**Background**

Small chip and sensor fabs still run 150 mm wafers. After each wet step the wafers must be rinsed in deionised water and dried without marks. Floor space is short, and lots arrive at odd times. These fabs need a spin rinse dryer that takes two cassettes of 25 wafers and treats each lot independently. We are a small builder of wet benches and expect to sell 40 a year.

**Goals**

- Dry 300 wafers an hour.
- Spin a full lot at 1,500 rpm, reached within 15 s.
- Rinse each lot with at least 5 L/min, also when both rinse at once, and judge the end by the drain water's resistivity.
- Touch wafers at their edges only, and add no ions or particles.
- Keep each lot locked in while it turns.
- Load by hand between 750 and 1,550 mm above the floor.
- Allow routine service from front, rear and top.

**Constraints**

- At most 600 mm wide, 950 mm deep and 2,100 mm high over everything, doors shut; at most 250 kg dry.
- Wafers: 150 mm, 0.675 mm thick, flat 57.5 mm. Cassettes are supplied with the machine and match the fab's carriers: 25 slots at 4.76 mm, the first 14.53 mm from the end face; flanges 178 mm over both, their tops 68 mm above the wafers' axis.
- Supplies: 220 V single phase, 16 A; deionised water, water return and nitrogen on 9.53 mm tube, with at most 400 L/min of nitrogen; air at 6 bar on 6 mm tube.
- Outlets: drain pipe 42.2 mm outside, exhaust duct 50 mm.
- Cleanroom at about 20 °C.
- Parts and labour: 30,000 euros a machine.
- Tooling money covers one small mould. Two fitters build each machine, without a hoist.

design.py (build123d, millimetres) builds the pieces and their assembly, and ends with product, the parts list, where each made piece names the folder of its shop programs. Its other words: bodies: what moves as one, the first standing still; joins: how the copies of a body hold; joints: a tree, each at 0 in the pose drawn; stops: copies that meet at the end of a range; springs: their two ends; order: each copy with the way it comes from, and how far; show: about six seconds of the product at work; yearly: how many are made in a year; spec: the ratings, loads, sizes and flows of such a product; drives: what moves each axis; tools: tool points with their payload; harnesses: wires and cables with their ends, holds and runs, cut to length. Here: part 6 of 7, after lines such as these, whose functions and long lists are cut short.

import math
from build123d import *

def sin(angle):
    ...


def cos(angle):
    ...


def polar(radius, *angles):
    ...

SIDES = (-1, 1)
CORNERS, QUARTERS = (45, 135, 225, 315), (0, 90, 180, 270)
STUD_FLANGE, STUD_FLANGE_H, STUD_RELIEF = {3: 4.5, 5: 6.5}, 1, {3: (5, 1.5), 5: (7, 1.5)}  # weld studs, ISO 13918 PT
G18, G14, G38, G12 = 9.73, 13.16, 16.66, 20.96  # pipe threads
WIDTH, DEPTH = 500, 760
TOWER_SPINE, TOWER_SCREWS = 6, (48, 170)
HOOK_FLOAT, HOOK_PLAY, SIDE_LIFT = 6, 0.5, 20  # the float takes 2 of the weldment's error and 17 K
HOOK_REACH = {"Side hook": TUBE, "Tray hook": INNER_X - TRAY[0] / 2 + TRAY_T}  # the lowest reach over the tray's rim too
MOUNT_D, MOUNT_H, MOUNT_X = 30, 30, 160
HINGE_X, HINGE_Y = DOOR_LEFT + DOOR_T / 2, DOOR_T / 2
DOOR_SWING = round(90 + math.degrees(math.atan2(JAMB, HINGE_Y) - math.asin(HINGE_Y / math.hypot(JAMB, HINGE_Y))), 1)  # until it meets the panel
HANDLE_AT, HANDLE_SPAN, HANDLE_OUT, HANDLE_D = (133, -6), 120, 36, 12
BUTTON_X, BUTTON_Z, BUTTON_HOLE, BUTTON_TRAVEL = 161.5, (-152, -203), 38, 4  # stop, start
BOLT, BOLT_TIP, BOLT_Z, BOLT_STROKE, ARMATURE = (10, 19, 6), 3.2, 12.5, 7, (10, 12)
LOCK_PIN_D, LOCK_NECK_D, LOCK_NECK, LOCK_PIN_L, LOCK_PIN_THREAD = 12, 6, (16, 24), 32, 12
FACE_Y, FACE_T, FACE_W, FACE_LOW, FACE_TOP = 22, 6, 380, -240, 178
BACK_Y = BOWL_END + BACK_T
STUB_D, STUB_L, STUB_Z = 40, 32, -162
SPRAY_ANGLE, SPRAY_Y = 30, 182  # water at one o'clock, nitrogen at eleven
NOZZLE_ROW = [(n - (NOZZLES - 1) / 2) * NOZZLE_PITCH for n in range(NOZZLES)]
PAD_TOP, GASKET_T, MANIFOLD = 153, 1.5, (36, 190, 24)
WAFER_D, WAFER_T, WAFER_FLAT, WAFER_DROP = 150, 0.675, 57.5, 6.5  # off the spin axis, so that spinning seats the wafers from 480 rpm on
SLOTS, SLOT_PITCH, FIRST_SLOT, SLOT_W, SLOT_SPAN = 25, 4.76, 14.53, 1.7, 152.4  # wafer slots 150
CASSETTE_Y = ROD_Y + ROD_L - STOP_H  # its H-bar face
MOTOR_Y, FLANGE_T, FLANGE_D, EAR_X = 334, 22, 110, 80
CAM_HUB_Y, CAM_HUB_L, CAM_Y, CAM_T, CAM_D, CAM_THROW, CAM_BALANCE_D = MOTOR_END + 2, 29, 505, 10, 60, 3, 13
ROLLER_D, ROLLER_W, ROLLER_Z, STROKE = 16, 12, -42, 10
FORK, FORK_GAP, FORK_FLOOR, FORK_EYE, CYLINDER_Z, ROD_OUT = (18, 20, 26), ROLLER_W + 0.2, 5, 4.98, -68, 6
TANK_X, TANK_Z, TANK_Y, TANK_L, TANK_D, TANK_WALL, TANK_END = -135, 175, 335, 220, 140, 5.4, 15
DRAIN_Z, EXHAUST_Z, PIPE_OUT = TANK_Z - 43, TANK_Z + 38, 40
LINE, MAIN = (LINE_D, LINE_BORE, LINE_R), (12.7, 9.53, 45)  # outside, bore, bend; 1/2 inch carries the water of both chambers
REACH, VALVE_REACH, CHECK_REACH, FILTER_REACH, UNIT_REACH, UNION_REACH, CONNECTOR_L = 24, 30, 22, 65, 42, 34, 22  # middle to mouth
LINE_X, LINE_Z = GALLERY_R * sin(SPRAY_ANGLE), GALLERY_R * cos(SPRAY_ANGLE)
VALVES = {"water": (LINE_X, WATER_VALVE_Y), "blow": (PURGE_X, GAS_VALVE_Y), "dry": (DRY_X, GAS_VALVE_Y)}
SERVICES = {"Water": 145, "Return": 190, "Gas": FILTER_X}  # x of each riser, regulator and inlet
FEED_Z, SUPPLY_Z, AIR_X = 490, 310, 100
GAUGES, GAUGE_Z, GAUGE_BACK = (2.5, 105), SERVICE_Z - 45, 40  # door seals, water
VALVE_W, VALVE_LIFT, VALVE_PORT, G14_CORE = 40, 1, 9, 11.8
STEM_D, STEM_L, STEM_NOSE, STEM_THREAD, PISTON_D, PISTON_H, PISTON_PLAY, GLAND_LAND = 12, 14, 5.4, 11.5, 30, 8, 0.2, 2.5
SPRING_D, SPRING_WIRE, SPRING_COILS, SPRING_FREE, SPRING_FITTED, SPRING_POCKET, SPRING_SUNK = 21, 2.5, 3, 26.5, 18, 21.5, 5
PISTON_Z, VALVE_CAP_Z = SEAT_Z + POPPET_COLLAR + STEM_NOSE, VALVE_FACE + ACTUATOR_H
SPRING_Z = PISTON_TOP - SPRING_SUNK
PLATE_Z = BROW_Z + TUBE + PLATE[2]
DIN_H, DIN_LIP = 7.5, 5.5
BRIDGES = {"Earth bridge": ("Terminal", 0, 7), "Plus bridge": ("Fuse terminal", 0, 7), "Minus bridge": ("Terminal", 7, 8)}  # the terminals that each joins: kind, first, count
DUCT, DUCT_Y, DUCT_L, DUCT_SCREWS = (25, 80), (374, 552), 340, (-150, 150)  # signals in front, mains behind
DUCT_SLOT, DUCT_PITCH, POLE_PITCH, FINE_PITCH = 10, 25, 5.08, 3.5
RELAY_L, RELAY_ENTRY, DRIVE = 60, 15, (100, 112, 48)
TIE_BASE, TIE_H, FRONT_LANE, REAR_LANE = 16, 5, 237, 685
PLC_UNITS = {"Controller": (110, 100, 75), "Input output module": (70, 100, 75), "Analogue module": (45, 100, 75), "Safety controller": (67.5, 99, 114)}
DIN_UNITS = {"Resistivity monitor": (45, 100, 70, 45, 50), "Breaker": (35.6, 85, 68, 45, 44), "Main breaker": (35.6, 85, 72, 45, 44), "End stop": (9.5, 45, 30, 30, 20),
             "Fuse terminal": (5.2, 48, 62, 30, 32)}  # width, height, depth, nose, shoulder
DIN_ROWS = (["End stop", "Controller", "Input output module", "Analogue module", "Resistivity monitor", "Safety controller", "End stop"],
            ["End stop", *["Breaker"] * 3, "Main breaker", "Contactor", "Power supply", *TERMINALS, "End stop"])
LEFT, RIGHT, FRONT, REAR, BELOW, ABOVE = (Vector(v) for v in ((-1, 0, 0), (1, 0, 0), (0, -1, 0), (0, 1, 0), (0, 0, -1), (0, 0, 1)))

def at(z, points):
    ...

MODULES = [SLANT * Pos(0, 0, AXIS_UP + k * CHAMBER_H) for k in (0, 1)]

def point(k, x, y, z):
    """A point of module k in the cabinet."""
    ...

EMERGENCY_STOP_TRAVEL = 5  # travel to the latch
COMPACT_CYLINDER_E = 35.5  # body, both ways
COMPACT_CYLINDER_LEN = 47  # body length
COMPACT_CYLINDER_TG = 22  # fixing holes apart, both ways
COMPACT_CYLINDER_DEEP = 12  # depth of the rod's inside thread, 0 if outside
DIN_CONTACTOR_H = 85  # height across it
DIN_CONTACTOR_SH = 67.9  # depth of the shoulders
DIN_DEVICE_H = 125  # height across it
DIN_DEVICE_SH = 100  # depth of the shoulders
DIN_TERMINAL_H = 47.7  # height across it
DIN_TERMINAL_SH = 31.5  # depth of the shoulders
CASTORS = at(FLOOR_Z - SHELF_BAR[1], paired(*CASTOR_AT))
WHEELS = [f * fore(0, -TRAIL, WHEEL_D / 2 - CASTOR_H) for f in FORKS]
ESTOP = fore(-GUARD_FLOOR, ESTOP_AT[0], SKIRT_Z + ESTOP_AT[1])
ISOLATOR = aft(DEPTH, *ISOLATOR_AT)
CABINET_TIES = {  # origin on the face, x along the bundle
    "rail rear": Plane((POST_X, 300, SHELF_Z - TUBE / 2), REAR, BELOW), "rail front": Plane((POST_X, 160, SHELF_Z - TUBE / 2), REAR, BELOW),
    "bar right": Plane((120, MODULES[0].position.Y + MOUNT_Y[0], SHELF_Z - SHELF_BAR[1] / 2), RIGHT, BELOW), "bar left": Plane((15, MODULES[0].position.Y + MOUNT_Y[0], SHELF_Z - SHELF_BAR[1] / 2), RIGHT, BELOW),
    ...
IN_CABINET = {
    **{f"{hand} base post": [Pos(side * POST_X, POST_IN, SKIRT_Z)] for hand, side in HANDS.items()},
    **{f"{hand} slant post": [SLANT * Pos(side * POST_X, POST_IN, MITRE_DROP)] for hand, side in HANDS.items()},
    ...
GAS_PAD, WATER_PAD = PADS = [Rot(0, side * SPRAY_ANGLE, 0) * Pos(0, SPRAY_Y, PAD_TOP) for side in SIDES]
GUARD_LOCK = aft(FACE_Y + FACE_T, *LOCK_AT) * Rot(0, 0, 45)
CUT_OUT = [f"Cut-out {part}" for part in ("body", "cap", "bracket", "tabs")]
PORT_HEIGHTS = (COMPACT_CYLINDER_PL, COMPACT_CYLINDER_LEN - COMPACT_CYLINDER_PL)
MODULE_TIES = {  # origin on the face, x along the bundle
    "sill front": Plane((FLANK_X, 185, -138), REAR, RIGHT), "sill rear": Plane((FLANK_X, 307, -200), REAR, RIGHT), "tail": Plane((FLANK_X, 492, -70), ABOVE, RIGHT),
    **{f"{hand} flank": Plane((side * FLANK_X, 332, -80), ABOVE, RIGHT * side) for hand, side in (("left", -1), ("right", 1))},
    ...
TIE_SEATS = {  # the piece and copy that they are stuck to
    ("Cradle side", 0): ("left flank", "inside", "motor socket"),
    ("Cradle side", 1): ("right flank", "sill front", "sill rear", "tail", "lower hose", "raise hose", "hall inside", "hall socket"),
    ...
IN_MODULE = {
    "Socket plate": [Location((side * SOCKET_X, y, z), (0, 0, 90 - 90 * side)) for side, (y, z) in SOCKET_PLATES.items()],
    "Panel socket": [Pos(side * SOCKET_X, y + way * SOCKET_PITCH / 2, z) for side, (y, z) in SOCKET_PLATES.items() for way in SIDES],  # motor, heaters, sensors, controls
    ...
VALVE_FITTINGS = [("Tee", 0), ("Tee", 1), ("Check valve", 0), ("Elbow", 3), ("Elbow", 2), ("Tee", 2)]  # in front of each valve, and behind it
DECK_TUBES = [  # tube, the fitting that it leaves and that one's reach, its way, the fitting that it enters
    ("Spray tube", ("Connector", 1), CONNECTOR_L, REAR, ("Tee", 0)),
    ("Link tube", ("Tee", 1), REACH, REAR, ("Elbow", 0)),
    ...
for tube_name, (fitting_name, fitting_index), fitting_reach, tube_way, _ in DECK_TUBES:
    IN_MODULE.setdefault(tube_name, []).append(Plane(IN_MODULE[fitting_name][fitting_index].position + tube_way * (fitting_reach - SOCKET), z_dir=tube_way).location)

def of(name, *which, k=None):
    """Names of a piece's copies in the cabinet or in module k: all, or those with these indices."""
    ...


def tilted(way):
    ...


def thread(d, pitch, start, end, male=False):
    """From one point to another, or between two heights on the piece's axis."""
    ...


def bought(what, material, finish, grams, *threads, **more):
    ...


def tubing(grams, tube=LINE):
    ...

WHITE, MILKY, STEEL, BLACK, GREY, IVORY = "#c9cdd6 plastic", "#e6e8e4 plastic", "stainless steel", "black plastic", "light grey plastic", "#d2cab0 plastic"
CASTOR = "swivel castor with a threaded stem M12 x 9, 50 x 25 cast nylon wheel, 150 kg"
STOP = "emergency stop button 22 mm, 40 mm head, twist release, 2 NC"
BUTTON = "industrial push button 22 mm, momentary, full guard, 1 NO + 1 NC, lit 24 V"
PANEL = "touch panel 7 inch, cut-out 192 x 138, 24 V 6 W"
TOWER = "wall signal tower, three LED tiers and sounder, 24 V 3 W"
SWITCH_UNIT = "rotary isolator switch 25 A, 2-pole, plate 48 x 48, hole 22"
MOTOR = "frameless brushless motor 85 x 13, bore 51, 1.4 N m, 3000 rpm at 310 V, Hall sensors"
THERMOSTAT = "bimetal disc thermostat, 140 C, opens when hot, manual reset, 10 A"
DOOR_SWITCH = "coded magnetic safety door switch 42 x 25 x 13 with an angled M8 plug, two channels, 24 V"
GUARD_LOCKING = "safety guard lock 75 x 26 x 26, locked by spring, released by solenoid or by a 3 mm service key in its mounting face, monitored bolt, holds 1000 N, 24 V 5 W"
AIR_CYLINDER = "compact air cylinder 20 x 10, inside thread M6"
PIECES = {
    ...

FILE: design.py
    "Castor wheel": bought(CASTOR, "PA6", BLACK, 52),
    "Shock mount": bought("rubber buffer mount 30 x 30 M8, stud 20 mm and tapped hole", "rubber NR", "black rubber", 53, thread(8, 1.25, 0, -20, True), thread(8, 1.25, MOUNT_H, MOUNT_H - 9)),
    "Handle": bought("bow handle 120 x 42, bar 12, M5, polished stainless", "stainless steel 304", "chrome", 155,
                     *[thread(5, 0.8, (0, side * HANDLE_SPAN / 2, 0), (0, side * HANDLE_SPAN / 2, 12)) for side in SIDES]),
    "Door switch": bought(DOOR_SWITCH, "PBT-GF30", BLACK, 30),
    "Switch plug": bought(DOOR_SWITCH, "PA6", BLACK, 4),
    "Switch plug nut": bought(DOOR_SWITCH, "brass", "nickel", 3),
    "Switch actuator": bought("coded magnet for a safety door switch 42 x 17 x 13", "PBT-GF30", BLACK, 18),
    "Guard lock": bought(GUARD_LOCKING, "PBT-GF30", BLACK, 140),
    "Lock bolt": bought(GUARD_LOCKING, "stainless steel", STEEL, 18),
    "Locking pin": bought("locking pin M8 for a safety guard lock, stainless", "stainless steel 316", STEEL, 24, thread(8, 1.25, 0, -LOCK_PIN_THREAD, True)),
    "Button body": bought(BUTTON, "zinc", "chrome", 35, thread(22, 1.5, -0.5, -16, True)),
    "Stop button": bought(BUTTON, "PC", "#7a1216 plastic", 3),
    "Start button": bought(BUTTON, "PC", "#12e08a plastic", 3),
    "Button nut": bought(BUTTON, "PA6", BLACK, 3, thread(22, 1.5, 0, 6)),
    "Button contacts": bought(BUTTON, "PA6", "grey plastic", 30),
    "Emergency stop guard": bought("guard ring for a 22 mm emergency stop, 78 x 60 x 40", "PA6", "#e9b21c plastic", 45),
    "Emergency stop body": bought(STOP, "PA6", "#e9b21c plastic", 14, thread(22, 1.5, -13, -0.5, True)),
    "Emergency stop head": bought(STOP, "PA6", "#9c2026 plastic", 14),
    "Emergency stop nut": bought(STOP, "PA6", BLACK, 4, thread(22, 1.5, -8, -2)),
    "Emergency stop contacts": bought(STOP, "PA6", "grey plastic", 28),
    "Screen housing": bought(PANEL, "PC-ABS V0", "#26272a plastic", 620),
    "Screen bezel": bought(PANEL, "aluminium", "#8b8a86 paint", 70),
    "Screen glass": bought(PANEL, "glass", "#cfd6f6 plastic", 35),
    "Screen port cover": bought(PANEL, "rubber EPDM", "black rubber", 1),
    "Screen clip": bought("mounting clip with screw for a touch panel", "zinc steel", "zinc steel", 8),
    "Tower body": bought(TOWER, "ABS", IVORY, 210, *[thread(4, 0.7, (0, 0, v), (0, -8, v)) for v in TOWER_SCREWS]),
    "Green lens": bought(TOWER, "PC", "#0d2420 plastic", 17),
    "Amber lens": bought(TOWER, "PC", "#a8361a plastic", 17),
    "Red lens": bought(TOWER, "PC", "#6c1018 plastic", 17),
    "Motor stator": bought(MOTOR, "laminated silicon steel", "copper", 336),
    "Motor magnet ring": bought(MOTOR, "steel ring with neodymium magnets", "nickel", 120),
    "Motor gland": bought("cable gland M12 x 1.5, cable 3 to 6.5 mm, nickel-plated", "brass", "nickel", 18, thread(12, 1.5, 0, -8, True)),
    "Cylinder body": bought(AIR_CYLINDER, "aluminium", "aluminium", 130,
                            *[thread(5, 0.8, (x, y, COMPACT_CYLINDER_LEN), (x, y, COMPACT_CYLINDER_LEN - 10)) for x, y in polar(COMPACT_CYLINDER_TG * cos(45), *CORNERS)],
                            *[thread(5, 0.8, (0, -COMPACT_CYLINDER_E / 2, z), (0, 4.5 - COMPACT_CYLINDER_E / 2, z)) for z in PORT_HEIGHTS]),
    "Cylinder rod": bought(AIR_CYLINDER, "stainless steel", STEEL, 23, thread(6, 1, *[COMPACT_CYLINDER_LEN + ROD_OUT - z for z in (0, COMPACT_CYLINDER_DEEP)])),
    "Push-in fitting": bought("push-in pneumatic fitting M5, 4 mm tube, straight, 10 bar, stainless", "stainless steel 316", STEEL, 4, thread(5, 0.8, 0, -4, True)),
    "Nozzle": bought("full cone spray nozzle G1/8, PVDF, 0.8 L/min at 1 bar", "PVDF", MILKY, 2, thread(G18, 0.907, 0, -6, True)),
    "Connector": bought("male connector G1/4 with captive O-ring, 3/8 tube, PFA, ferrule nut", "PFA", MILKY, 13, thread(G14, 1.337, 0, -10, True)),
    "Valve adapter": bought("male stem adapter G1/4 with captive O-ring, 3/8 stem, PFA", "PFA", MILKY, 7, thread(G14, 1.337, 0, -8, True)),
    "Tee": bought("union tee, 3/8 tube, PFA, ferrule nuts", "PFA", MILKY, 28),
    "Riser tee": bought("union tee, 3/8 tube, PFA, ferrule nuts", "PFA", MILKY, 28),
    "Reducing tee": bought("reducing tee, 1/2 x 3/8 x 3/8 tube, PFA, ferrule nuts", "PFA", MILKY, 36),
    "Bleed fitting": bought("stem reducer, 3/8 to two 4 mm tubes, PFA, each with an orifice of 0.7 (10 L/min)", "PFA", MILKY, 10),
    "Elbow": bought("union elbow, 3/8 tube, PFA, ferrule nuts", "PFA", MILKY, 22),
    "Check valve": bought("check valve, 3/8 tube, PTFE, opens at 0.05 bar, with an orifice of 2.5 (125 L/min)", "PTFE", "white plastic", 28),
    "Gas filter": bought("disposable gas filter 0.01 um, PTFE in PFA, 3/8 tube, 300 L/min", "PFA", MILKY, 120),
    "Filter clip": bought("P-clip 44 x 16, stainless", "stainless steel 304", STEEL, 25),
    "Pilot manifold": bought("pilot solenoid valves on a manifold, 5 stations, two supplies, a pressure switch on the first outlet, 24 V 0.5 W each, 4 mm ports, M12 socket", "aluminium", GREY, 260),
    "Static eliminator": bought("ionising nozzle M16 x 1 with captive O-ring, 4 mm gas port and its own high-voltage supply, 24 V 2 W", "PTFE", "white plastic", 45, thread(16, 1, 0, -12, True)),
    "Blanket heater": bought("silicone blanket heater 192 x 200, 220 V 145 W, adhesive, with 70 C thermostat and thermal fuse", "silicone", "#b8523a rubber", 90),
    "Cartridge heater": bought("screw-in cartridge heater 12.5 x 80, G3/8, 316L sheath, 220 V 375 W", "stainless steel 316L", STEEL, 105, thread(G38, 1.337, 0, -12, True)),
    "Thermocouple": bought("screw-in thermocouple type K, M6 with captive sealing ring, 316L sheath 1.5", "stainless steel 316L", STEEL, 9, thread(6, 1, 0, -6, True)),
    "Cut-out body": bought(THERMOSTAT, "phenolic", BLACK, 2.4),
    "Cut-out cap": bought(THERMOSTAT, "aluminium", "aluminium", 0.8),
    "Cut-out bracket": bought(THERMOSTAT, "zinc steel", "zinc steel", 1.5),
    "Cut-out tabs": bought(THERMOSTAT, "tinned brass", "tin", 1.4),
    "Resistivity probe": bought("resistivity cell 0.01 /cm, G1/2, titanium electrodes", "titanium grade 2", STEEL, 90, thread(G12, 1.814, 0, -14, True)),
    "Drain elbow": bought("flexible elbow for 1-1/4 inch pipe, EPDM", "rubber EPDM", "black rubber", 80),
    "Pipe coupling": bought("flexible coupling for 1-1/4 inch pipe, EPDM", "rubber EPDM", "black rubber", 55),
    "Hose clip": bought("worm-drive hose clip 40 to 60, stainless", "stainless steel 304", STEEL, 22),
    "Leak sensor": bought("optical leak sensor with a fixing lug, 24 V", "PFA", BLACK, 15),
    "Water regulator": bought("pressure regulator for pure water, PTFE, 1/2 tube, 0.5 to 3 bar, 20 L/min, panel mount", "PTFE", "white plastic", 190, thread(24, 1.5, 25, 35, True)),
    "Return regulator": bought("needle flow regulator for pure water, PTFE, 3/8 tube, panel mount", "PTFE", "white plastic", 170, thread(24, 1.5, 25, 35, True)),
    "Gas regulator": bought("gas pressure regulator 316L, 3/8 tube, 0.5 to 4 bar, 400 L/min, panel mount", "stainless steel 316L", STEEL, 520, thread(24, 1.5, 25, 35, True)),
    "Small regulator": bought("clean miniature regulator, push-in ports, 0.5 to 7 bar, panel mount", "aluminium", GREY, 140, thread(24, 1.5, 0, 10, True)),
    "Regulator nut": bought("panel nut M24 x 1.5", "PP", BLACK, 2, thread(24, 1.5, 0, 5)),
    "Pressure gauge": bought("pressure gauge 40 mm, 0 to 4 bar, 316L, 4 mm push-in port, panel mount", "stainless steel 316L", STEEL, 70, thread(24, 1.5, 0, -10, True)),
    "Pressure switch": bought("digital pressure switch 0 to 10 bar, 24 V, snap-in 30 x 30", "PBT-GF30", "grey plastic", 45),
    "Water union": bought("reducing bulkhead union, 3/8 x 1/2 tube, PFA, ferrule nuts, M20 x 1.5", "PFA", MILKY, 44, thread(20, 1.5, 0, -18, True)),
    "Return union": bought("bulkhead check valve, outward, 3/8 tube, PFA, ferrule nuts, M20 x 1.5", "PFA", MILKY, 42, thread(20, 1.5, 0, -18, True)),
    "Gas union": bought("bulkhead union, 3/8 tube, PFA, ferrule nuts, M20 x 1.5", "PFA", MILKY, 40, thread(20, 1.5, 0, -18, True)),
    "Shut-off valve": bought("solenoid valve for pure water, 2/2, normally closed, PTFE, 1/2 tube, orifice 9.5, 24 V 8 W, M12 plug", "PTFE", "white plastic", 420),
    "Air union": bought("push-in bulkhead union, 6 mm tube, M20 x 1.5", "PBT-GF30", "grey plastic", 16, thread(20, 1.5, 0, -18, True)),
    "Union nut": bought("lock nut M20 x 1.5", "PVDF", MILKY, 3, thread(20, 1.5, 0, 6)),
    "Gland nut": bought("lock nut M20 x 1.5", "PA6", "grey plastic", 2, thread(20, 1.5, 0, 6)),
    "Mains gland": bought("cable gland M20 x 1.5, long thread, cable 7 to 13 mm, nylon, IP68", "PA6", "grey plastic", 12, thread(20, 1.5, 0, -17, True)),
    **{name: tubing(grams) for name, grams in (("Link tube", 3), ("Spray tube", 4.5), ("Filter tube", 7), ("Return inlet tube", 61), ("Gas inlet tube", 61), ("Return feed tube", 50), ("Gas feed tube", 46),
                                               ("Lower water tube", 40), ("Lower return tube", 43), ("Lower gas tube", 24), ("Upper water tube", 91), ("Upper return tube", 94), ("Upper gas tube", 75))},
    **{name: tubing(grams, MAIN) for name, grams in (("Shut-off tube", 4.5), ("Water inlet tube", 74), ("Water feed tube", 62))},
    "DIN rail": bought("top-hat rail 35 x 7.5, 380 long", "zinc steel", "zinc steel", 130),
    "Controller": bought("PLC CPU, 14 in, 10 out, 110 wide, 24 V", "PC V0", GREY, 415),
    "Input output module": bought("PLC input and output module, 32 channels, each in or out, 70 wide, 24 V", "PC V0", GREY, 310),
    "Analogue module": bought("PLC analogue module, 4 in, 2 out, 45 wide, 24 V", "PC V0", GREY, 220),
    "Resistivity monitor": bought("resistivity transmitter for the rail, 2 cells, 24 V", "PC V0", GREY, 200),
    "Safety controller": bought("PLC safety controller with standstill monitors, 16 in, 12 out, Ethernet, 67.5 wide, 24 V", "PC V0", "yellow plastic", 420),
    "Breaker": bought("circuit breaker 2-pole 400 V: C6 each chamber, C2 control", "PA6-GF30 V0", GREY, 135),
    "Main breaker": bought("residual-current circuit breaker 2-pole C16, 30 mA, type F", "PA6-GF30 V0", GREY, 200),
    "Contactor": bought("contactor 3-pole 25 A with a mirror contact, coil 24 V DC", "PA6-GF30 V0", GREY, 254),
    "Power supply": bought("rail power supply 24 V 5 A 120 W", "PA6-GF30 V0", GREY, 432),
    "Terminal": bought("screw-clamp rail terminal 2.5 mm2 24 A", "PA6-GF30 V0", GREY, 7.3),
    **{name: bought(f"insertion bridge for {count} rail terminals, pitch 5.2, 24 A, with a {colour} sleeve", "copper", f"{colour} plastic", 0.7 * count)
       for (name, (_, _, count)), colour in zip(BRIDGES.items(), ("green", "red", "blue"))},
    "Fuse terminal": bought("screw-clamp rail terminal with a fuse plug, 2 A; a link in the feed", "PA6-GF30 V0", "dark grey plastic", 13),
    "End stop": bought("screw end clamp for a 35 mm rail", "PA6-GF30 V0", "grey plastic", 12),
    "Wire duct": bought("slotted wiring duct 25 x 80", "PVC", "grey plastic", 100),
    "Wire duct lid": bought("lid for a wiring duct, 25 wide", "PVC", "grey plastic", 20),
    "Riser duct": bought("slotted wiring duct 40 x 25, 1110 long", "PVC", "grey plastic", 175),
    "Riser duct lid": bought("lid for a wiring duct, 40 wide, 1110 long", "PVC", "grey plastic", 90),
    "Mains duct": bought("slotted wiring duct 40 x 25, 600 long", "PVC", "grey plastic", 95),
    "Mains duct lid": bought("lid for a wiring duct, 40 wide, 600 long", "PVC", "grey plastic", 50),
    **{name: bought("self-adhesive cable tie mount 16 x 16, heat-stabilised", "PA6", "white plastic", 0.8) for name in ("Tie mount", "Frame tie mount")},
    **{name: bought("weld stud M5 x 12, stainless", "stainless steel 304", STEEL, 2, thread(5, 0.8, STUD_FLANGE_H, 12, True)) for name in ("Frame earth stud", "Cradle earth stud")},
    "Panel socket": bought("circular panel socket M23 with crimp insert, fixing thread M20 x 1.5, IP67", "brass", "nickel", 48, thread(20, 1.5, 0, -10, True)),
    "Socket nut": bought("lock nut M20 x 1.5, nickel-plated", "brass", "nickel", 5, thread(20, 1.5, 0, 3)),
    "Guide grommet": bought("rubber grommet for a 14 mm hole, 14 x 10, 1.5 mm panel", "rubber EPDM", "black rubber", 1),

    "Lead grommet": bought("push-in rubber grommet 12 x 8 for a plate of 6 mm", "rubber EPDM", "black rubber", 1),
    "Fan guard": bought("finger guard for an 80 mm fan", "stainless steel 304", STEEL, 14),
    "Light barrier": bought("slotted light barrier ITR9608-F, gap 5", "PC", BLACK, 0.6),
    "Motor drive": bought("brushless motor drive 400 W, 220 V, with brake resistor, two-channel safe torque off and standstill output", "aluminium", "dark grey plastic", 750),
    "Heater relay": bought("finger-safe solid state relay with box clamps, 10 A at 220 V AC, control 24 V DC", "PBT-GF30 V0", BLACK, 100),
    "Fan": bought("axial fan 80 x 80 x 25, 24 V 2 W, 64 m3/h", "PBT-GF30", BLACK, 80),
    "Isolator front": bought(SWITCH_UNIT, "PA6", "yellow plastic", 20, thread(22, 1.5, -0.5, -20, True)),
    "Isolator knob": bought(SWITCH_UNIT, "PA6", "red plastic", 12),
    "Isolator contacts": bought(SWITCH_UNIT, "PA6-GF30 V0", "grey plastic", 95, thread(22, 1.5, 0, -11)),
    "Wafer lot": bought("lot of 25 silicon wafers 150 x 0.675", "silicon", "#55586a metal", SLOTS * 27.5, prop=True),
}


def join(how, ones, others):
    """Each of the ones to each of the others."""
    return [[a, b, how] for a in ones for b in others]


def join_pairs(how, ones, others):
    return [[a, b, how] for a, b in zip(ones, others)]


def rail_rows():
    """The copies on each rail, from the left."""
    copies = {name: iter(of(name)) for row in DIN_ROWS for name in row}
    return [[next(copies[name]) for name in row] for row in DIN_ROWS]


def cabinet_joins():
    joins = []
    for n, hand in enumerate(("Left", "Right")):  # TIG welds
        base, slant, top = (of(f"{hand} {part} post") for part in ("base", "slant", "top"))
        rear, low, shelf, middle, high = of(f"{hand} rear post"), of("Long rail", n), of("Long rail", n + 2), of("Middle rail", n), of("Top rail", n, n + 2)
        joins += join("weld", base, slant + low + shelf + of("Cross rail", 0, 1) + of("Foot plug", n) + of("Service panel"))
        joins += join("weld", slant, top + middle + of("Cross rail", 2)) + join("weld", top, high + of("Cross rail", 3, 4))
        joins += join("weld", rear, low + shelf + middle + high + of("Cross rail", *range(5, 10)) + of("Foot plug", n + 2))
        joins += join("weld", low, of("Castor bar")) + join("weld", shelf, of("Shelf bar", 0, 1)) + join("weld", middle, of("Shelf bar", 2, 3))
        joins += join("press", of(f"{hand} side panel"), half(of("Side insert"), n)) + join("weld", of(f"{hand} side panel"), side_hooks(n))  # the hooks by hot gas
    joins += join("weld", of("Drip tray"), of("Castor bar") + of("Tank cleat")) + join("weld", of("Upper tray"), of("Shelf bar", 2, 3)) + join("weld", of("Right rear post"), of("Shut-off bracket"))
    joins += join("glue", of("Separator"), of("Separator front") + of("Separator rear") + of("Inlet socket"))  # solvent cement
    joins += join("glue", of("Separator rear"), of("Drain pipe") + of("Exhaust pipe"))
    joins += join("weld", of("Name plate"), of("Small stud", 0, 1)) + join("weld", of("Drip tray"), of("Small stud", 2)) + join("snap", of("Pressure switch"), of("Service panel"))
    joins += join("glue", of("Screen housing"), of("Screen bezel") + of("Screen glass")) + join("press", of("Screen port cover"), of("Screen bezel"))
    joins += join("clamp", of("Screen clip"), of("Screen housing"))
    joins += join_pairs("weld", of("Tube guide") + of("Frame earth stud"), of("Cross rail", 6, 7, 8, 8))
    joins += join_pairs("snap", every(None, "Wire duct lid", "Riser duct lid", "Mains duct lid"), every(None, "Wire duct", "Riser duct", "Mains duct"))
    joins += join_pairs("glue", of("Frame tie mount"), 2 * of("Long rail", 3) + 2 * of("Shelf bar", 0) + of("Drip tray") + 7 * of("Electrics plate"))
    for k, level in enumerate(("Lower", "Upper")):
        joins += join("clamp", of("Drain elbow", k), of("Hose clip", 2 * k, 2 * k + 1)) + join("press", of("Drain elbow", k), of("Drain nipple", k=k) + of(f"{level} drop pipe"))
    joins += join("clamp", of("Pipe coupling"), of("Hose clip", 4, 5)) + join("press", of("Pipe coupling"), of("Upper drop pipe") + of("Tail pipe"))
    for rail, (first, *units, last) in zip(of("DIN rail"), rail_rows()):  # the end stops by their screws, the others by their sprung feet
        joins += join("clamp", [first, last], [rail]) + join("snap", units, [rail])
    for name, (kind, first, count) in BRIDGES.items():
        joins += join("clamp", of(name), of(kind)[first:first + count])
    joins += join("crimp", of("Shut-off tube"), of("Water union") + of("Shut-off valve"))  # ferrules, swaged on by their nuts
    for service, tee, end in zip(SERVICES, every(None, "Reducing tee", "Riser tee"), (("Tee", 1), ("Elbow", 0), ("Gas filter", 0))):
        joins += join("crimp", of(f"{service} inlet tube"), of("Shut-off valve" if service == "Water" else f"{service} union") + of(f"{service} regulator"))
        joins += join("crimp", of(f"{service} feed tube"), [tee] + of(f"{service} regulator"))
        for k, level in enumerate(("Lower", "Upper")):
            joins += join("crimp", of(f"{level} {service.lower()} tube"), [tee] + of(*end, k=k))
    return joins


def half(names, n):
    return names[n * len(names) // 2:(n + 1) * len(names) // 2]


def side_hooks(n):
    return [copy for name in HOOK_REACH for copy in half(of(name), n)]


def deck_tubes(k):
    """(tube, fitting before, way, fitting after) in module k."""
    return [(of(tube, [t[0] for t in DECK_TUBES[:n]].count(tube), k=k), of(*start, k=k), way, of(*end, k=k)) for n, (tube, start, _, way, end) in enumerate(DECK_TUBES)]


def every(k, *names):
    return [copy for name in names for copy in of(name, k=k)]


def tie_mounts(k, *names):
    return of("Tie mount", *map(list(MODULE_TIES).index, names), k=k)


def module_joins(k):
    pairs = {
        "weld": [("Cradle side", "Cradle foot", "Saddle", "Bulkhead", "Motor yoke"), ("Bowl shell", "Faceplate", "Bowl back", "Trough", "Manifold pad", "Emitter boss"),
                 ("Trough", "Faceplate", "Bowl back"), ("Bowl back", "Drain stub", "Seal stud"), ("Rotor back", "Support rod", "Guide rod", "Cassette stop"),
                 ("Rotor ring", "Support rod", "Guide rod"), ("Heater body", "Heater stub", "Heater core"), ("Cassette comb", "Cassette H-bar", "Cassette end wall"),
                 ("Cassette end wall", "Cassette handle")],
        "glue": [("Bowl shell", "Blanket heater"), ("Motor barrel", "Motor stator"), ("Motor shaft", "Motor magnet ring")],
        "press": [("Motor shaft", "Front bearing inner", "Rear bearing inner"), ("Upper hinge block", "Upper hinge pin"), ("Roller fork", "Roller pin")],
        "clamp": [("Filter clip", "Gas filter")],
        "solder": [("Speed board", "Light barrier")],
        "rests": [("Wafer lot", "Cassette comb")],
    }
    joins = [j for how, rows in pairs.items() for one, *others in rows for j in join(how, every(k, one), every(k, *others))]
    left, right = every(k, "Cradle side")
    joins += join_pairs("weld", every(k, "Socket plate", "Cradle earth stud"), [left, right, left])
    joins += [j for seat, names in TIE_SEATS.items() for j in join("glue", tie_mounts(k, *names), of(*seat, k=k))]
    joins += [j for tube, start, _, end in deck_tubes(k) for j in join("crimp", tube, start + end)]
    joins += join_pairs("crimp", every(k, "Valve adapter"), [of(*fitting, k=k)[0] for fitting in VALVE_FITTINGS])
    joins += join("crimp", every(k, "Bleed fitting"), of("Tee", 3, k=k))
    return joins + join_pairs("press", every(k, "Rod sleeve"), every(k, "Retaining rod"))


def put(names, *moves):
    """A step: the moves lead from the copies' place outward."""
    if len(moves) == 1:
        return {"put": names, "from": list(moves[0].normalized()), "travel": moves[0].length}
    return {"put": names, **({"path": [list(move) for move in moves]} if moves else {})}


def group(name, steps, *moves):
    return [{"group": name, "steps": steps}, put([f"@{name}"], *moves)]


def module_steps(k):
    def add(what, *moves):
        return put(of(what, k=k) if isinstance(what, str) else of(*what, k=k) if isinstance(what, tuple) else what, *map(tilted, moves))

    def unit(name, steps, *moves):
        return group(f"{('lower', 'upper')[k]} {name}", steps, *map(tilted, moves))

    def both(*names):
        return every(k, *names)

    def lines(rows):
        return [step for tube, _, way, end in rows for step in (add(tube, way * 15, ABOVE * 120), add(end, way * 15, ABOVE * 120))]

    def ties(*names):
        return tie_mounts(k, *names)

    def valve(n):
        name = list(VALVES)[n]
        piston = [add(("Valve piston", n)), add(("Stem O-ring", n), BELOW * 20), add(("Piston O-ring", n), ABOVE * 20)]
        actuator = [add(("Valve cylinder", n)), *unit(f"{name} piston", piston, ABOVE * 40), add(("Diaphragm backing", n), BELOW * 30), add(("Diaphragm", n), BELOW * 30),
                    add(("Push-in fitting", n + 4), (FRONT if n else REAR) * 20)]
        four = range(4 * n, 4 * n + 4)
        whole_valve = [add(("Valve body", n)), add(("Valve adapter", 2 * n), FRONT * 20), add(("Valve adapter", 2 * n + 1), REAR * 20), add(("Valve base", n), BELOW * 20), *unit(f"{name} actuator", actuator, ABOVE * 40),
                       add(("Valve spring", n), ABOVE * 40), add(("Valve cap", n), ABOVE * 40), add(("Disc spring stack", *four), ABOVE * 20), add(("Valve screw", *four), ABOVE * 100)]
        return unit(f"{name} valve", whole_valve, REAR * 15, ABOVE * 120)

    gas, water = (Vector(side * sin(SPRAY_ANGLE), 0, cos(SPRAY_ANGLE)) for side in SIDES)
    tubes = deck_tubes(k)
    bowl = [
        add("Bowl shell"), add(("Manifold pad", 0), gas * 40), add(("Manifold pad", 1), water * 40), add("Emitter boss", ABOVE * 40), add("Trough", BELOW * 60), add("Bowl back", REAR * 40),
        add("Drain stub", REAR * 40), add("Seal stud", REAR * 40), add("Faceplate", FRONT * 40),
        *unit("shaft seal", [add("Seal housing"), add("Seal housing O-ring", FRONT * 20), add(("Push-in fitting", 0), ABOVE * 20)], REAR * 60),
        add("Seal nut", REAR * 40), add(("Manifold gasket", 0), gas * 80), add(("Manifold gasket", 1), water * 80),
        *unit("gas manifold", [add("Gas manifold"), add(("Connector", 0), REAR * 20)], gas * 90), add(half(both("Manifold screw"), 0), gas * 90),
        *unit("water manifold", [add("Water manifold"), add("Nozzle", water * -20), add(("Connector", 1), REAR * 20)], water * 90), add(half(both("Manifold screw"), 1), water * 90),
        add("Static eliminator", ABOVE * 60), add(("Blanket heater", 0), LEFT * 90), add(("Blanket heater", 1), RIGHT * 90), add(("Push-in fitting", 1), REAR * 10, LEFT * 60),
        add(of("Button body", 0, k=k) + both("Stop button"), FRONT * 40), add(of("Button body", 1, k=k) + both("Start button"), FRONT * 40),
        add(ties("left shell front", "left shell rear"), LEFT * 100), add(ties("right shell front", "right shell rear", "blanket lead"), RIGHT * 100), add(ties("crown", "ridge"), ABOVE * 60),
        add(ties("left back", "left back top", "right back", "right back top"), REAR * 40),
        add("Lead grommet", FRONT * 40), add("Button nut", REAR * 15, RIGHT * 60), add("Button contacts", REAR * 10, RIGHT * 60),
        add(both("Guard lock", "Lock bolt"), REAR * 5, RIGHT * 90), add("Lock screw", REAR * 40, RIGHT * 90)]
    shaft = [add("Motor shaft"), add("Motor magnet ring", REAR * 110), add(both("Rear bearing inner", "Rear bearing outer"), REAR * 70)]
    motor = [
        add("Motor barrel"), add("Motor stator", REAR * 60), add("Motor gland", ABOVE * 30), add(("Toothed washer", 0), ABOVE * 30), add("Motor earth screw", ABOVE * 30),
        *unit("shaft", shaft, REAR * 200), add("Front flange", FRONT * 100), add(half(both("Tie screw"), 0), FRONT * 100),
        add(both("Front bearing inner", "Front bearing outer"), FRONT * 90),
        add("Bearing cap", FRONT * 70), add("Bearing cap screw", FRONT * 70), add("Wave spring", REAR * 50), add("Rear flange", REAR * 70), add(half(both("Tie screw"), 1), REAR * 70),
        add("Shaft spacer", FRONT * 70), add("Hub key", ABOVE * 80), add("Cam key", ABOVE * 80), add("Stop cam", REAR * 40), add("Speed disc", REAR * 20), add("End washer", REAR * 20),
        add("Lock washer", REAR * 20), add("End screw", REAR * 30),
        *unit("positioner", [add(both("Cylinder body", "Cylinder rod")), add(("Push-in fitting", 2, 3), (RIGHT + REAR) * 20), add("Positioner bracket", ABOVE * 20), add("Cylinder screw", ABOVE * 50),
                             add("Roller fork", ABOVE * 40), add("Fork screw", ABOVE * 50), add("Track roller", ABOVE * 30), add("Roller pin", REAR * 40)], BELOW * 40), add("Positioner screw", REAR * 60),
        *unit("speed sensor", [add("Speed board"), add("Light barrier", BELOW * 20), add("Board bracket", ABOVE * 20), add("Board screw", BELOW * 20)], ABOVE * 50), add("Board bracket screw", REAR * 60)]
    rotor = [add("Rotor back"), add(both("Support rod", "Guide rod", "Cassette stop"), FRONT * 30), add("Rotor ring", FRONT * 30),
             *(step for n, hand in enumerate(("left", "right")) for step in unit(f"{hand} retainer", [add(("Retaining rod", n)), add(("Rod sleeve", n), FRONT * 180)], REAR * 180))]
    door = [
        add("Door"), add("Gas way plug", LEFT * 20), add("Handle", FRONT * 20), add("Handle screw", REAR * 40), add("Switch actuator", FRONT * 50), add("Actuator screw", FRONT * 60), add(("Port O-ring", 0), REAR * 20),
        add("Locking pin", REAR * 30), *unit("window", [add("Window"), *unit("door seal", [add("Bead ring"), add("Door seal", REAR * 30)], FRONT * 30)], REAR * 30), add("Window screw", FRONT * 80),
        *unit("upper hinge", [add("Upper hinge block"), add(("Hinge sleeve", 2, 3), FRONT * 30), add("Upper hinge pin", BELOW * 30), add("Pin O-ring", BELOW * 20), add(("Port O-ring", 1), REAR * 20)], ABOVE * 80),
        *unit("lower hinge", [add("Lower hinge block"), add(("Hinge sleeve", 0, 1), FRONT * 30), add("Lower hinge pin", BELOW * 70), add("Jam screw", BELOW * 40), add("Thrust washer", ABOVE * 30)], BELOW * 80)]
    door_made_up, door_hung = unit("door", door, FRONT * 80)
    return [
        add(("Cradle side", 0)), add(both("Saddle", "Bulkhead", "Motor yoke"), RIGHT * 80), add(("Cradle side", 1), RIGHT * 80), put(both("Cradle foot"), BELOW * 40),
        add(of("Socket plate", 0, k=k) + both("Cradle earth stud"), LEFT * 100), add(("Socket plate", 1), RIGHT * 100),
        *unit("bowl", bowl, FRONT * 40, ABOVE * 300), add("Bowl screw", REAR * 30, ABOVE * 320),
        add("Drain O-ring", REAR * 50, ABOVE * 350), *unit("drain box", [add("Drain box"), add("Drain box sleeve", REAR * 80)], REAR * 30, ABOVE * 350),
        add("Drain box screw", REAR * 240), add("Nipple O-ring", LEFT * 180), add("Drain nipple", LEFT * 180), add("Probe O-ring", RIGHT * 180), add("Resistivity probe", RIGHT * 220),
        *unit("motor", motor, REAR * 65, ABOVE * 320), *(add(name, REAR * 40, ABOVE * 220) for name in ("Motor bush", "Motor washer", "Motor screw")),
        *unit("hub", [add("Drive plate"), add("Hub O-ring", FRONT * 20)], FRONT * 340), add("Hub bolt", FRONT * 320), *unit("rotor", rotor, FRONT * 300), add("Rotor bolt", FRONT * 300),
        *unit("load", [add("Cassette H-bar"), add("Cassette comb", FRONT * 30), add("Cassette end wall", FRONT * 30), add("Cassette handle", FRONT * 30), add("Wafer lot", ABOVE * 140)], FRONT * 300),
        add(ties("inside"), RIGHT * 2, ABOVE * 220), add(ties("hall inside"), LEFT * 2, ABOVE * 220), add(ties("lower hose", "raise hose"), LEFT * 2, REAR * 80),
        *unit("deck", [add("Valve deck"), add(ties("over motor", "hall lead"), BELOW * 160), add(ties("deck tail"), LEFT * 2, REAR * 30), add(ties("deck front"), ABOVE * 20)], ABOVE * 240),
        add(half(both("Deck screw"), 0), LEFT * 100), add(half(both("Deck screw"), 1), RIGHT * 100), add("Heater pad", ABOVE * 80),
        *unit("heater", [add("Heater body"), add(("Heater stub", 0), FRONT * 20), add(("Heater stub", 1), RIGHT * 20), add("Heater core", REAR * 110), add("Cartridge heater", REAR * 100),
                         add("Thermocouple", ABOVE * 30), add(both(*CUT_OUT), ABOVE * 30), add("Cut-out screw", ABOVE * 40), add(("Toothed washer", 1), ABOVE * 30),
                         add("Heater earth screw", ABOVE * 30)], REAR * 15, ABOVE * 100), add("Heater screw", ABOVE * 100),
        add(("Elbow", 2), RIGHT * 15, ABOVE * 100), *lines(tubes[:1]), *valve(0), add(("Tee", 1), REAR * 15, ABOVE * 120), *lines(tubes[1:4]), *valve(1), *valve(2),
        add("Valve base screw", ABOVE * 100), add(ties("crossing", "dry cap"), ABOVE * 100),
        *unit("gas header", [add(("Elbow", 3)), *lines(tubes[4:6]), add(tubes[6][0], BELOW * 20), add("Gas filter", BELOW * 20), add("Filter clip", BELOW * 90)], REAR * 100),
        add("Filter clip screw", LEFT * 100), add("Bleed fitting", ABOVE * 40), add("Pilot manifold", RIGHT * 100), add("Pilot screw", RIGHT * 100),
        add(("Panel socket", 0, 1), ABOVE * 20, LEFT * 80), add(("Panel socket", 2, 3), ABOVE * 20, RIGHT * 80), add("Socket nut", BELOW * 20, REAR * 160),
        add(ties("sill front", "sill rear", "tail", "right flank", "right deck", "hall socket"), RIGHT * 100), add(ties("left flank", "left deck", "motor socket"), LEFT * 100),
        door_made_up, {**door_hung, "aside": {both("Lock bolt")[0]: list(tilted(Plane(GUARD_LOCK).y_dir * BOLT_STROKE))}},
        add("Hinge screw", FRONT * 80), add("Switch spacer", FRONT * 80), add(both("Door switch", "Switch plug", "Switch plug nut"), FRONT * 80), add("Switch screw", FRONT * 80),
        add("Cradle earth nut", LEFT * 100)]


def cabinet_steps():
    def add(what, *moves):
        return put(of(what) if isinstance(what, str) else of(*what) if isinstance(what, tuple) else what, *moves)

    def both(*names):
        return every(None, *names)

    def ladder(n, hand):
        return [add(f"{hand} rear post"), add(of("Long rail", n, n + 2) + of("Middle rail", n) + of("Top rail", n, n + 2), FRONT * 40), add(f"{hand} base post", FRONT * 40),
                add(f"{hand} slant post", tilted(FRONT) * 240), add(f"{hand} top post", FRONT * 10 + ABOVE * 240), add(("Foot plug", n, n + 2), BELOW * 30)]

    def tower(n):
        lenses = [of(f"{colour} lens", n)[0] for colour in ("Green", "Amber", "Red")]
        return add(of("Tower body", n) + lenses, FRONT * 40)

    electrics = [add("Electrics plate"), add(both("DIN rail", "Wire duct", "Motor drive", "Heater relay"), ABOVE * 30), add("Gear screw", ABOVE * 100),
                 *(add([unit], RIGHT * 440 if unit in of("End stop") else ABOVE * 130) for row in rail_rows() for unit in row),
                 *(add(name, way * 8, ABOVE * 140) for name, way in zip(BRIDGES, (FRONT, REAR, REAR))), add(of("Frame tie mount")[5:], ABOVE * 140)]
    steps = [
        *ladder(0, "Left"), add(both("Cross rail", "Shelf bar"), RIGHT * 40), *group("right ladder", ladder(1, "Right"), RIGHT * 40), add("Castor bar", BELOW * 40),
        add(both("Tube guide", "Frame earth stud"), ABOVE * 10, REAR * 140), add("Upper tray", ABOVE * 40, FRONT * 700), add("Shut-off bracket", RIGHT * 140),
        *group("tray", [add("Drip tray"), add(of("Tank cleat") + of("Small stud", 2), ABOVE * 40)], ABOVE * 60, FRONT * 760), add("Service panel", RIGHT * 500),
        *(add([of(name, n)[0] for name in ("Castor stem", "Castor fork", "Castor wheel")], BELOW * 80) for n in range(4)),
        *(step for n, foot in enumerate(both("Levelling foot", "Anchor foot")) for step in group(f"foot {n + 1}", [add([foot]), add(("Foot nut", n), ABOVE * 60)], BELOW * 60)),
        *group("separator", [add("Separator"), add("Separator front", FRONT * 30), add("Separator rear", REAR * 30), add("Inlet socket", ABOVE * 60), add("Inlet O-ring", ABOVE * 30)], ABOVE * 50, LEFT * 200),
        add(("Cleat screw", 0, 1), FRONT * 25, ABOVE * 40, FRONT * 320), add(("Cleat screw", 2, 3), REAR * 25, ABOVE * 40, REAR * 200), add(both("Drain pipe", "Exhaust pipe"), REAR * 220),
        add("Leak sensor", ABOVE * 60, RIGHT * 280), add(("Small nut", 2), ABOVE * 60, RIGHT * 280),
        add(both("Water regulator", "Return regulator", "Gas regulator", "Small regulator"), REAR * 760), add(of("Regulator nut")[:-len(GAUGES)], FRONT * 50),
        add(both("Pressure switch", "Pressure gauge"), FRONT * 80), add(of("Regulator nut")[-len(GAUGES):], REAR * 760),
        add("Shut-off valve", ABOVE * 10, REAR * 160), add("Shut-off screw", ABOVE * 100, REAR * 120), add("Shut-off tube", REAR * 80),
        add("Guide grommet", ABOVE * 20, REAR * 140), add(("Frame tie mount", 0, 1, 2, 3), BELOW * 30, RIGHT * 280), add(("Frame tie mount", 4), ABOVE * 60, RIGHT * 280),
        add("Riser duct", LEFT * 1, ABOVE * 1350), add(("Riser duct screw", 0, 1), LEFT * 40, BELOW * 40, REAR * 60, RIGHT * 100),
        add("Mains duct", RIGHT * 1, ABOVE * 820), add(("Riser duct screw", 2, 3), RIGHT * 40, BELOW * 40, FRONT * 60, LEFT * 100), add("Shock mount", ABOVE * 40, FRONT * 660)]
    for k, level in enumerate(("lower", "upper")):
        steps += [*group(f"{level} module", module_steps(k), ABOVE * 1.5, FRONT * 800), add(("Mount screw", 4 * k, 4 * k + 2), ABOVE * 20, LEFT * 120), add(("Mount screw", 4 * k + 1, 4 * k + 3), ABOVE * 20, RIGHT * 120)]
    steps += group("tail pipe", [add("Tail pipe"), add("Pipe coupling", ABOVE * 40), add(("Hose clip", 4, 5), ABOVE * 80)], ABOVE * 40, LEFT * 160)
    steps += [add(f"{level} drop pipe", ABOVE * 40, LEFT * 22.5, ABOVE * 1650) for level in ("Lower", "Upper")]
    for k, level in enumerate(("Lower", "Upper")):
        made_up, fitted = group(f"{level.lower()} elbow", [add(("Drain elbow", k)), add(("Hose clip", 2 * k), RIGHT * 30), add(("Hose clip", 2 * k + 1), BELOW * 30)], LEFT * 160)
        steps += [made_up, {**fitted, "aside": {copy: [0, 0, -25] for copy in of(f"{level} drop pipe") + k * (both("Tail pipe", "Pipe coupling") + of("Hose clip", 4, 5))}}]
    for service, tee in zip(SERVICES, both("Reducing tee", "Riser tee")):
        steps += [add(f"{service} feed tube", ABOVE * 15, (LEFT if service == "Gas" else RIGHT) * -40, FRONT * 660), add([tee], REAR * 260)]
        steps += [{"put": tube, "in_place": "threaded"} for tube in (of(f"Lower {service.lower()} tube"), of(f"Upper {service.lower()} tube"))]
    steps += [*group("electrics", electrics, ABOVE * 6, RIGHT * 500), add("Plate screw", ABOVE * 30, REAR * 20, ABOVE * 105, RIGHT * 500),
              add(("Frame earth nut", 1), ABOVE * 30, REAR * 60), add("Riser duct lid", LEFT * 5, ABOVE * 1350), add("Mains duct lid", RIGHT * 5, FRONT * 1.5, ABOVE * 820), add("Wire duct lid", ABOVE * 120)]
    for n, (hand, out) in enumerate((("Left", LEFT), ("Right", RIGHT))):
        side = [add(f"{hand} side panel"), add(side_hooks(n), out * -20), add(half(of("Side insert"), n), out * -20)]
        steps += [*group(f"{hand.lower()} side", side, tilted(ABOVE) * SIDE_LIFT, out * 80), add(half(of("Side screw"), n), out * -40, ABOVE * 60)]
    steps += [*group("utility panel", [add("Utility panel"), add(both("Water union", "Return union", "Gas union", "Air union"), REAR * 50), add("Union nut", FRONT * 40)], REAR * 100), add(("Rear screw", 0, 1, 2, 3), REAR * 70),
              {"put": both(*(f"{service} inlet tube" for service in SERVICES)), "in_place": "threaded"}]
    control = [add("Control panel"), add(both("Screen housing", "Screen bezel", "Screen glass", "Screen port cover"), FRONT * 60), add(("Screen clip", 0, 1), LEFT * 6, REAR * 40),
               add(("Screen clip", 2, 3), RIGHT * 6, REAR * 40), tower(0), tower(1), add("Tower screw", REAR * 50)]
    base = [add("Base panel"), *group("name plate", [add("Name plate"), add(("Small stud", 0, 1), REAR * 20)], FRONT * 30), add(("Small nut", 0, 1), REAR * 20),
            add("Emergency stop guard", FRONT * 20), add(both("Emergency stop body", "Emergency stop head"), FRONT * 60),
            add("Emergency stop nut", REAR * 30), add("Emergency stop contacts", REAR * 30)]
    mains = [add("Mains panel"), add("Fan", FRONT * 30), add("Fan guard", FRONT * 30), add("Fan screw", FRONT * 50), add(both("Isolator front", "Isolator knob"), REAR * 40), add("Isolator contacts", FRONT * 40),
             add("Mains gland", REAR * 50), add("Gland nut", FRONT * 70)]
    return steps + [
        add("Chamber panel", tilted(FRONT) * 220), add(of("Front screw")[4:12], tilted(FRONT) * 220), *group("control panel", control, FRONT * 260), *group("base panel", base, FRONT * 80),
        add(of("Front screw")[:4] + of("Front screw")[12:], FRONT * 260), add("Rear cover", REAR * 70), *group("mains panel", mains, REAR * 120), add(of("Rear screw")[4:], REAR * 70),
        add(("Frame earth nut", 0), ABOVE * 70, FRONT * 40, ABOVE * 140), add("Top cover", ABOVE * 30), add("Top screw", ABOVE * 30)]


def cabinet_motion():
    bodies = {"cabinet": [], "emergency stop": of("Emergency stop head"), "isolator": of("Isolator knob")}
    joints = [{"name": "emergency stop", "type": "slide", "on": "cabinet", "moves": "emergency stop", "at": list(ESTOP.position), "axis": list(REAR), "range": [0, EMERGENCY_STOP_TRAVEL],
               "holds_by": ["Emergency stop body-1", "Emergency stop head-1"]},
              {"name": "isolator", "type": "hinge", "on": "cabinet", "moves": "isolator", "at": list(ISOLATOR.position), "axis": list(REAR), "range": [0, 90], "holds_by": ["Isolator front-1", "Isolator knob-1"]}]
    for n, (castor, wheel) in enumerate(zip(CASTORS, WHEELS)):
        fork, tyre = f"castor {n + 1}", f"wheel {n + 1}"
        bodies |= {fork: of("Castor fork", n), tyre: of("Castor wheel", n)}
        joints += [{"name": fork, "type": "hinge", "on": "cabinet", "moves": fork, "at": list(castor.position), "axis": list(ABOVE)},
                   {"name": tyre, "type": "hinge", "on": fork, "moves": tyre, "at": list(wheel.position), "axis": list(Plane(wheel).z_dir)}]
    return bodies, joints


def module_bodies(k, level):
    return {
        f"{level} rotor": every(k, "Rotor ring", "Rotor back", "Support rod", "Guide rod", "Retaining rod", "Rod sleeve", "Cassette stop", "Rotor bolt", "Drive plate", "Hub bolt", "Hub O-ring", "Hub key", "Motor shaft",
                                "Shaft spacer", "Front bearing inner", "Rear bearing inner", "Motor magnet ring", "Stop cam", "Cam key", "Speed disc", "End washer", "Lock washer", "End screw"),
        f"{level} cassette": every(k, "Cassette H-bar", "Cassette comb", "Cassette end wall", "Cassette handle", "Wafer lot"),
        f"{level} door": every(k, "Door", "Window", "Door seal", "Bead ring", "Window screw", "Gas way plug", "Handle", "Handle screw", "Switch actuator", "Actuator screw", "Locking pin") + of("Port O-ring", 0, k=k),
        f"{level} lock": every(k, "Lock bolt"),
        f"{level} positioner": every(k, "Cylinder rod", "Roller fork", "Fork screw", "Track roller", "Roller pin"),
        **{f"{level} {name} valve": [of(part, n, k=k)[0] for part in ("Valve piston", "Diaphragm", "Stem O-ring", "Piston O-ring")] for n, name in enumerate(VALVES)},
        f"{level} start": every(k, "Start button"),
        f"{level} stop": every(k, "Stop button")}


def module_joints(k, level):
    def joint(name, kind, place, axis, on="cabinet", **more):
        return {"name": f"{level} {name}", "type": kind, "on": on, "moves": f"{level} {name}", "at": list(point(k, *place)), "axis": list(tilted(axis)), **more}

    unlocked = {f"{level} lock": BOLT_STROKE}
    return [joint("rotor", "hinge", (0, MOTOR_Y, 0), FRONT),
            joint("door", "hinge", (HINGE_X, HINGE_Y, 0), BELOW, range=[0, DOOR_SWING], holds_by=every(k, "Lock bolt", "Locking pin"), after=unlocked),
            joint("lock", "slide", (GUARD_LOCK * Pos(0, BOLT[1], BOLT_Z)).position, Plane(GUARD_LOCK).y_dir, range=[0, BOLT_STROKE]),
            joint("cassette", "slide", (0, CASSETTE_Y, -WAFER_DROP), FRONT, on=f"{level} rotor", range=[0, 300], comes_out=True, holds_by="hand", after=unlocked | {f"{level} door": DOOR_SWING}),
            joint("positioner", "slide", (0, CAM_Y, CYLINDER_Z), ABOVE, range=[0, STROKE]),
            *(joint(f"{name} valve", "slide", (x, y, LINE_Z + PISTON_Z + STEM_L), ABOVE, range=[0, VALVE_LIFT]) for name, (x, y) in VALVES.items()),
            *(joint(name, "slide", (BUTTON_X, FACE_Y, z), REAR, range=[0, BUTTON_TRAVEL], holds_by=of("Button body", n, k=k) + every(k, f"{name.title()} button"))
              for n, (name, z) in enumerate(zip(("stop", "start"), BUTTON_Z)))]


def module_flows(k, level):
    nozzle, jet = (list((MODULES[k] * pad * Pos(0, NOZZLE_ROW[0], GASKET_T + 1)).position) for pad in (WATER_PAD, GAS_PAD))
    fed = [{"of": medium, "bar": bar, "in": [SERVICES[service], DEPTH + UNION_REACH - 2, SUPPLY_Z], "out": out, "open": {f"{level} {name} valve": VALVE_LIFT}, "shut": {f"{level} {name} valve": 0}}
           for name, medium, bar, service, out in (("water", "water", 2.1, "Water", nozzle), ("blow", "nitrogen", 2.4, "Gas", nozzle), ("dry", "nitrogen", 2.4, "Gas", jet))]
    return [*fed, {"of": "water", "bar": 0, "in": list(point(k, 0, BACK_Y, STUB_Z)), "out": [TANK_X, DEPTH + PIPE_OUT - 2, DRAIN_Z], "bore": 24}]


def all_valves():
    """Each valve's joint, its copies by their pieces, and the ends of its spring."""
    parts = ("Valve cylinder", "Valve piston", "Valve spring")
    return [(f"{level} {name} valve", {part: of(part, n, k=k)[0] for part in parts}, [list(point(k, x, y, LINE_Z + SPRING_Z + z)) for z in (0, SPRING_FITTED)])
            for k, level in STACK_LEVELS for n, (name, (x, y)) in enumerate(VALVES.items())]


# Wiring
class Harness:
    """Ends, holds, runs and wires; places are given in the frame of module k, or of the cabinet."""

    def __init__(self, name, after, k=None, n=0):
        self.k, self.form = k, {"name": name.capitalize(), "after": of(after, k=k)[n], "ends": {}, "holds": {}, "runs": [], "wires": [], "cables": []}

    def place(self, p):
        return [round(v, 2) for v in (Vector(p) if self.k is None else point(self.k, *p))]

    def way(self, v):
        return [round(c, 4) for c in (Vector(v) if self.k is None else tilted(v)).normalized()]

    def end(self, name, piece, n, by, at, out, row=None, k=None, **more):
        """On copy n of the piece; at, out and row are in the piece's own coordinates. A harness of the cabinet names the module that it plugs into."""
        seat = Plane(IN_CABINET[piece][n] if piece in IN_CABINET else IN_MODULE[piece][n] if k is None else MODULES[k] * IN_MODULE[piece][n])
        ways = {word: self.way(seat.from_local_coords(v) - seat.origin) for word, v in (("out", out), ("row", row)) if v is not None}
        self.form["ends"][name] = {"on": of(piece, n, k=self.k if k is None else k)[0], "by": by, "at": self.place(seat.from_local_coords(at)), **ways, **more}

    def poles(self, name, piece, n, out, x=0, pitch=POLE_PITCH):
        """Ferrules in the front or rear terminals of a unit on the plate."""
        length, z = ENTRIES[piece]
        self.end(name, piece, n, "ferrule", (x, out.Y * length / 2, z), out, RIGHT, pitch=pitch)

    def inline(self, name, by, at, along):
        self.form["ends"][name] = {"by": by, "at": self.place(at), "out" if by == "open" else "along": self.way(along)}

    def hold(self, name, at, along, **by):
        """Without a piece that holds it, it is a breakout."""
        self.form["holds"][name] = {**by, "at": self.place(at), "along": self.way(along)}

    def ties(self, bundles):
        """The bundles' diameters by the names of their mounts."""
        piece, mounts = ("Frame tie mount", CABINET_TIES) if self.k is None else ("Tie mount", MODULE_TIES)
        for name, d in bundles.items():
            self.hold(name, mounts[name].offset(TIE_H + d / 2).origin, mounts[name].x_dir, tie=of(piece, list(mounts).index(name), k=self.k)[0])

    def run(self, *via, duct=None, **more):
        self.form["runs"].append({"via": [self.place(v) if isinstance(v, tuple) else v for v in via], **({"in": duct} if duct else {}), **more})

    def where(self, stop):
        return (self.form["ends"] | self.form["holds"])[stop]["at"]

    def straight(self, *stops, duct=None):
        self.run(stops[0], *(word for a, b in zip(stops, stops[1:]) for word in (round(math.dist(self.where(a), self.where(b)) + 0.2, 1), b)), duct=duct)

    def comb(self, y, z, taps, ties=(), duct=None):
        """A trunk along x over the plate. At the x of each tap, which in a duct is a slot, spurs of these lengths go to these ends."""
        for x, spurs in taps.items():
            tap = f"{next(iter(spurs))} tap"
            place = (x + DUCT_PITCH / 2, y, PLATE_Z + z)
            if any(cable["from"] == tap for cable in self.form["cables"]):
                self.inline(tap, "strip", place, RIGHT)
            else:
                self.hold(tap, place, RIGHT)
            for end, length in spurs.items():
                _, end_y, end_z = self.where(end)
                self.run(tap, length, *([(x, y + math.copysign(DUCT[0] / 2, end_y - y), end_z)] if duct else []), end)
        stops = [*ties, *(f"{next(iter(spurs))} tap" for spurs in taps.values())]
        self.straight(*sorted(stops, key=self.where), duct=duct)

    def chain(self, net, wire, amps, *pins):
        self.form["wires"] += [[net, a, b, wire, amps] for a, b in zip(pins, pins[1:])]

    def cable(self, kind, start, end, tag="", pins=range(1, 20)):
        """Its cores take the pins in turn at the start, and these at the end; the tag tells its nets from those of a like cable."""
        name, d, cores = CABLES[kind]
        cores = [[tagged(net, tag), str(n + 1), str(pins[n]), colour, amps] for n, (net, colour, amps) in enumerate(cores)]
        self.form["cables"].append({"kind": name, "d": d, "from": start, "to": end, **({"cores": cores} if cores else {})})

    def stripped(self, kind, start, end, tag="", pins=range(1, 20)):
        """A cable whose jacket ends at the start's tap: its cores go on singly to the terminals."""
        self.cable(kind, f"{start} tap", end, tag, pins)
        name, _, cores = CABLES[kind]
        for n, (net, colour, amps) in enumerate(cores, 1):
            self.chain(tagged(net, tag), f"{name.split()[0].split('x')[1]} mm2 {colour}", amps, f"{start} tap.{n}", f"{start}.{n}")


def tagged(net, tag):
    return net if net in ("PE", "+24V", "0V") else f"{net} {tag}".strip()


ENTRIES = {  # length across the terminals, and their height
    **{name: (h, depth / 2) for name, (_, h, depth) in PLC_UNITS.items()}, **{name: (h, DIN_LIP + shoulder / 2 + 3) for name, (_, h, _, _, shoulder) in DIN_UNITS.items()},
    **{name: (h, DIN_LIP + 0.55 * shoulder) for name, h, shoulder in (("Contactor", DIN_CONTACTOR_H, DIN_CONTACTOR_SH), ("Power supply", DIN_DEVICE_H, DIN_DEVICE_SH), ("Terminal", DIN_TERMINAL_H, DIN_TERMINAL_SH))},
    "Motor drive": (DRIVE[1], DRIVE[2] / 2), "Heater relay": (RELAY_L, RELAY_ENTRY),
}
PILOTS, MODULE_INPUTS = ["WATER", "BLOW", "DRY", "SEAL", "UPRIGHT"], ["START", "STOP", "SEALED", "SPEED"]
PROCESS_POLES, OUTPUT_POLES = ["PROCESS", "WATER", "BLOW", "DRY", "SEAL", "IONISER"], ["SAFE", "0V", "UPRIGHT", "GREEN LAMP", "RED LAMP", "RUN", "GAS ON", "BOWL ON"]  # each group of outputs begins with its supply
GUARD_POLES = ["DOOR A", "DOOR B", "LOCKED", "UNLOCK", "SPEED", "STILL", "STO A", "STO B", "PROCESS"]
MODULE_PINS = {net: n for n, net in enumerate(["+24V", "0V", *GUARD_POLES[:4], *MODULE_INPUTS, *PROCESS_POLES[1:], *OUTPUT_POLES[2:5]], 1)}
CELL_PINS, HALL_PINS, M8_PINS = range(3, 7), range(7, 12), (1, 4, 3)
CORE_COLOURS = ["red", "blue", "white", "brown", "green", "yellow", "grey", "pink", "black", "violet", "grey-pink", "red-blue", "white-green", "brown-green", "white-yellow", "yellow-brown",
                "white-grey", "grey-brown"]
MOTOR_LEADS = [("U", "black", 2.5), ("V", "brown", 2.5), ("W", "grey", 2.5)]
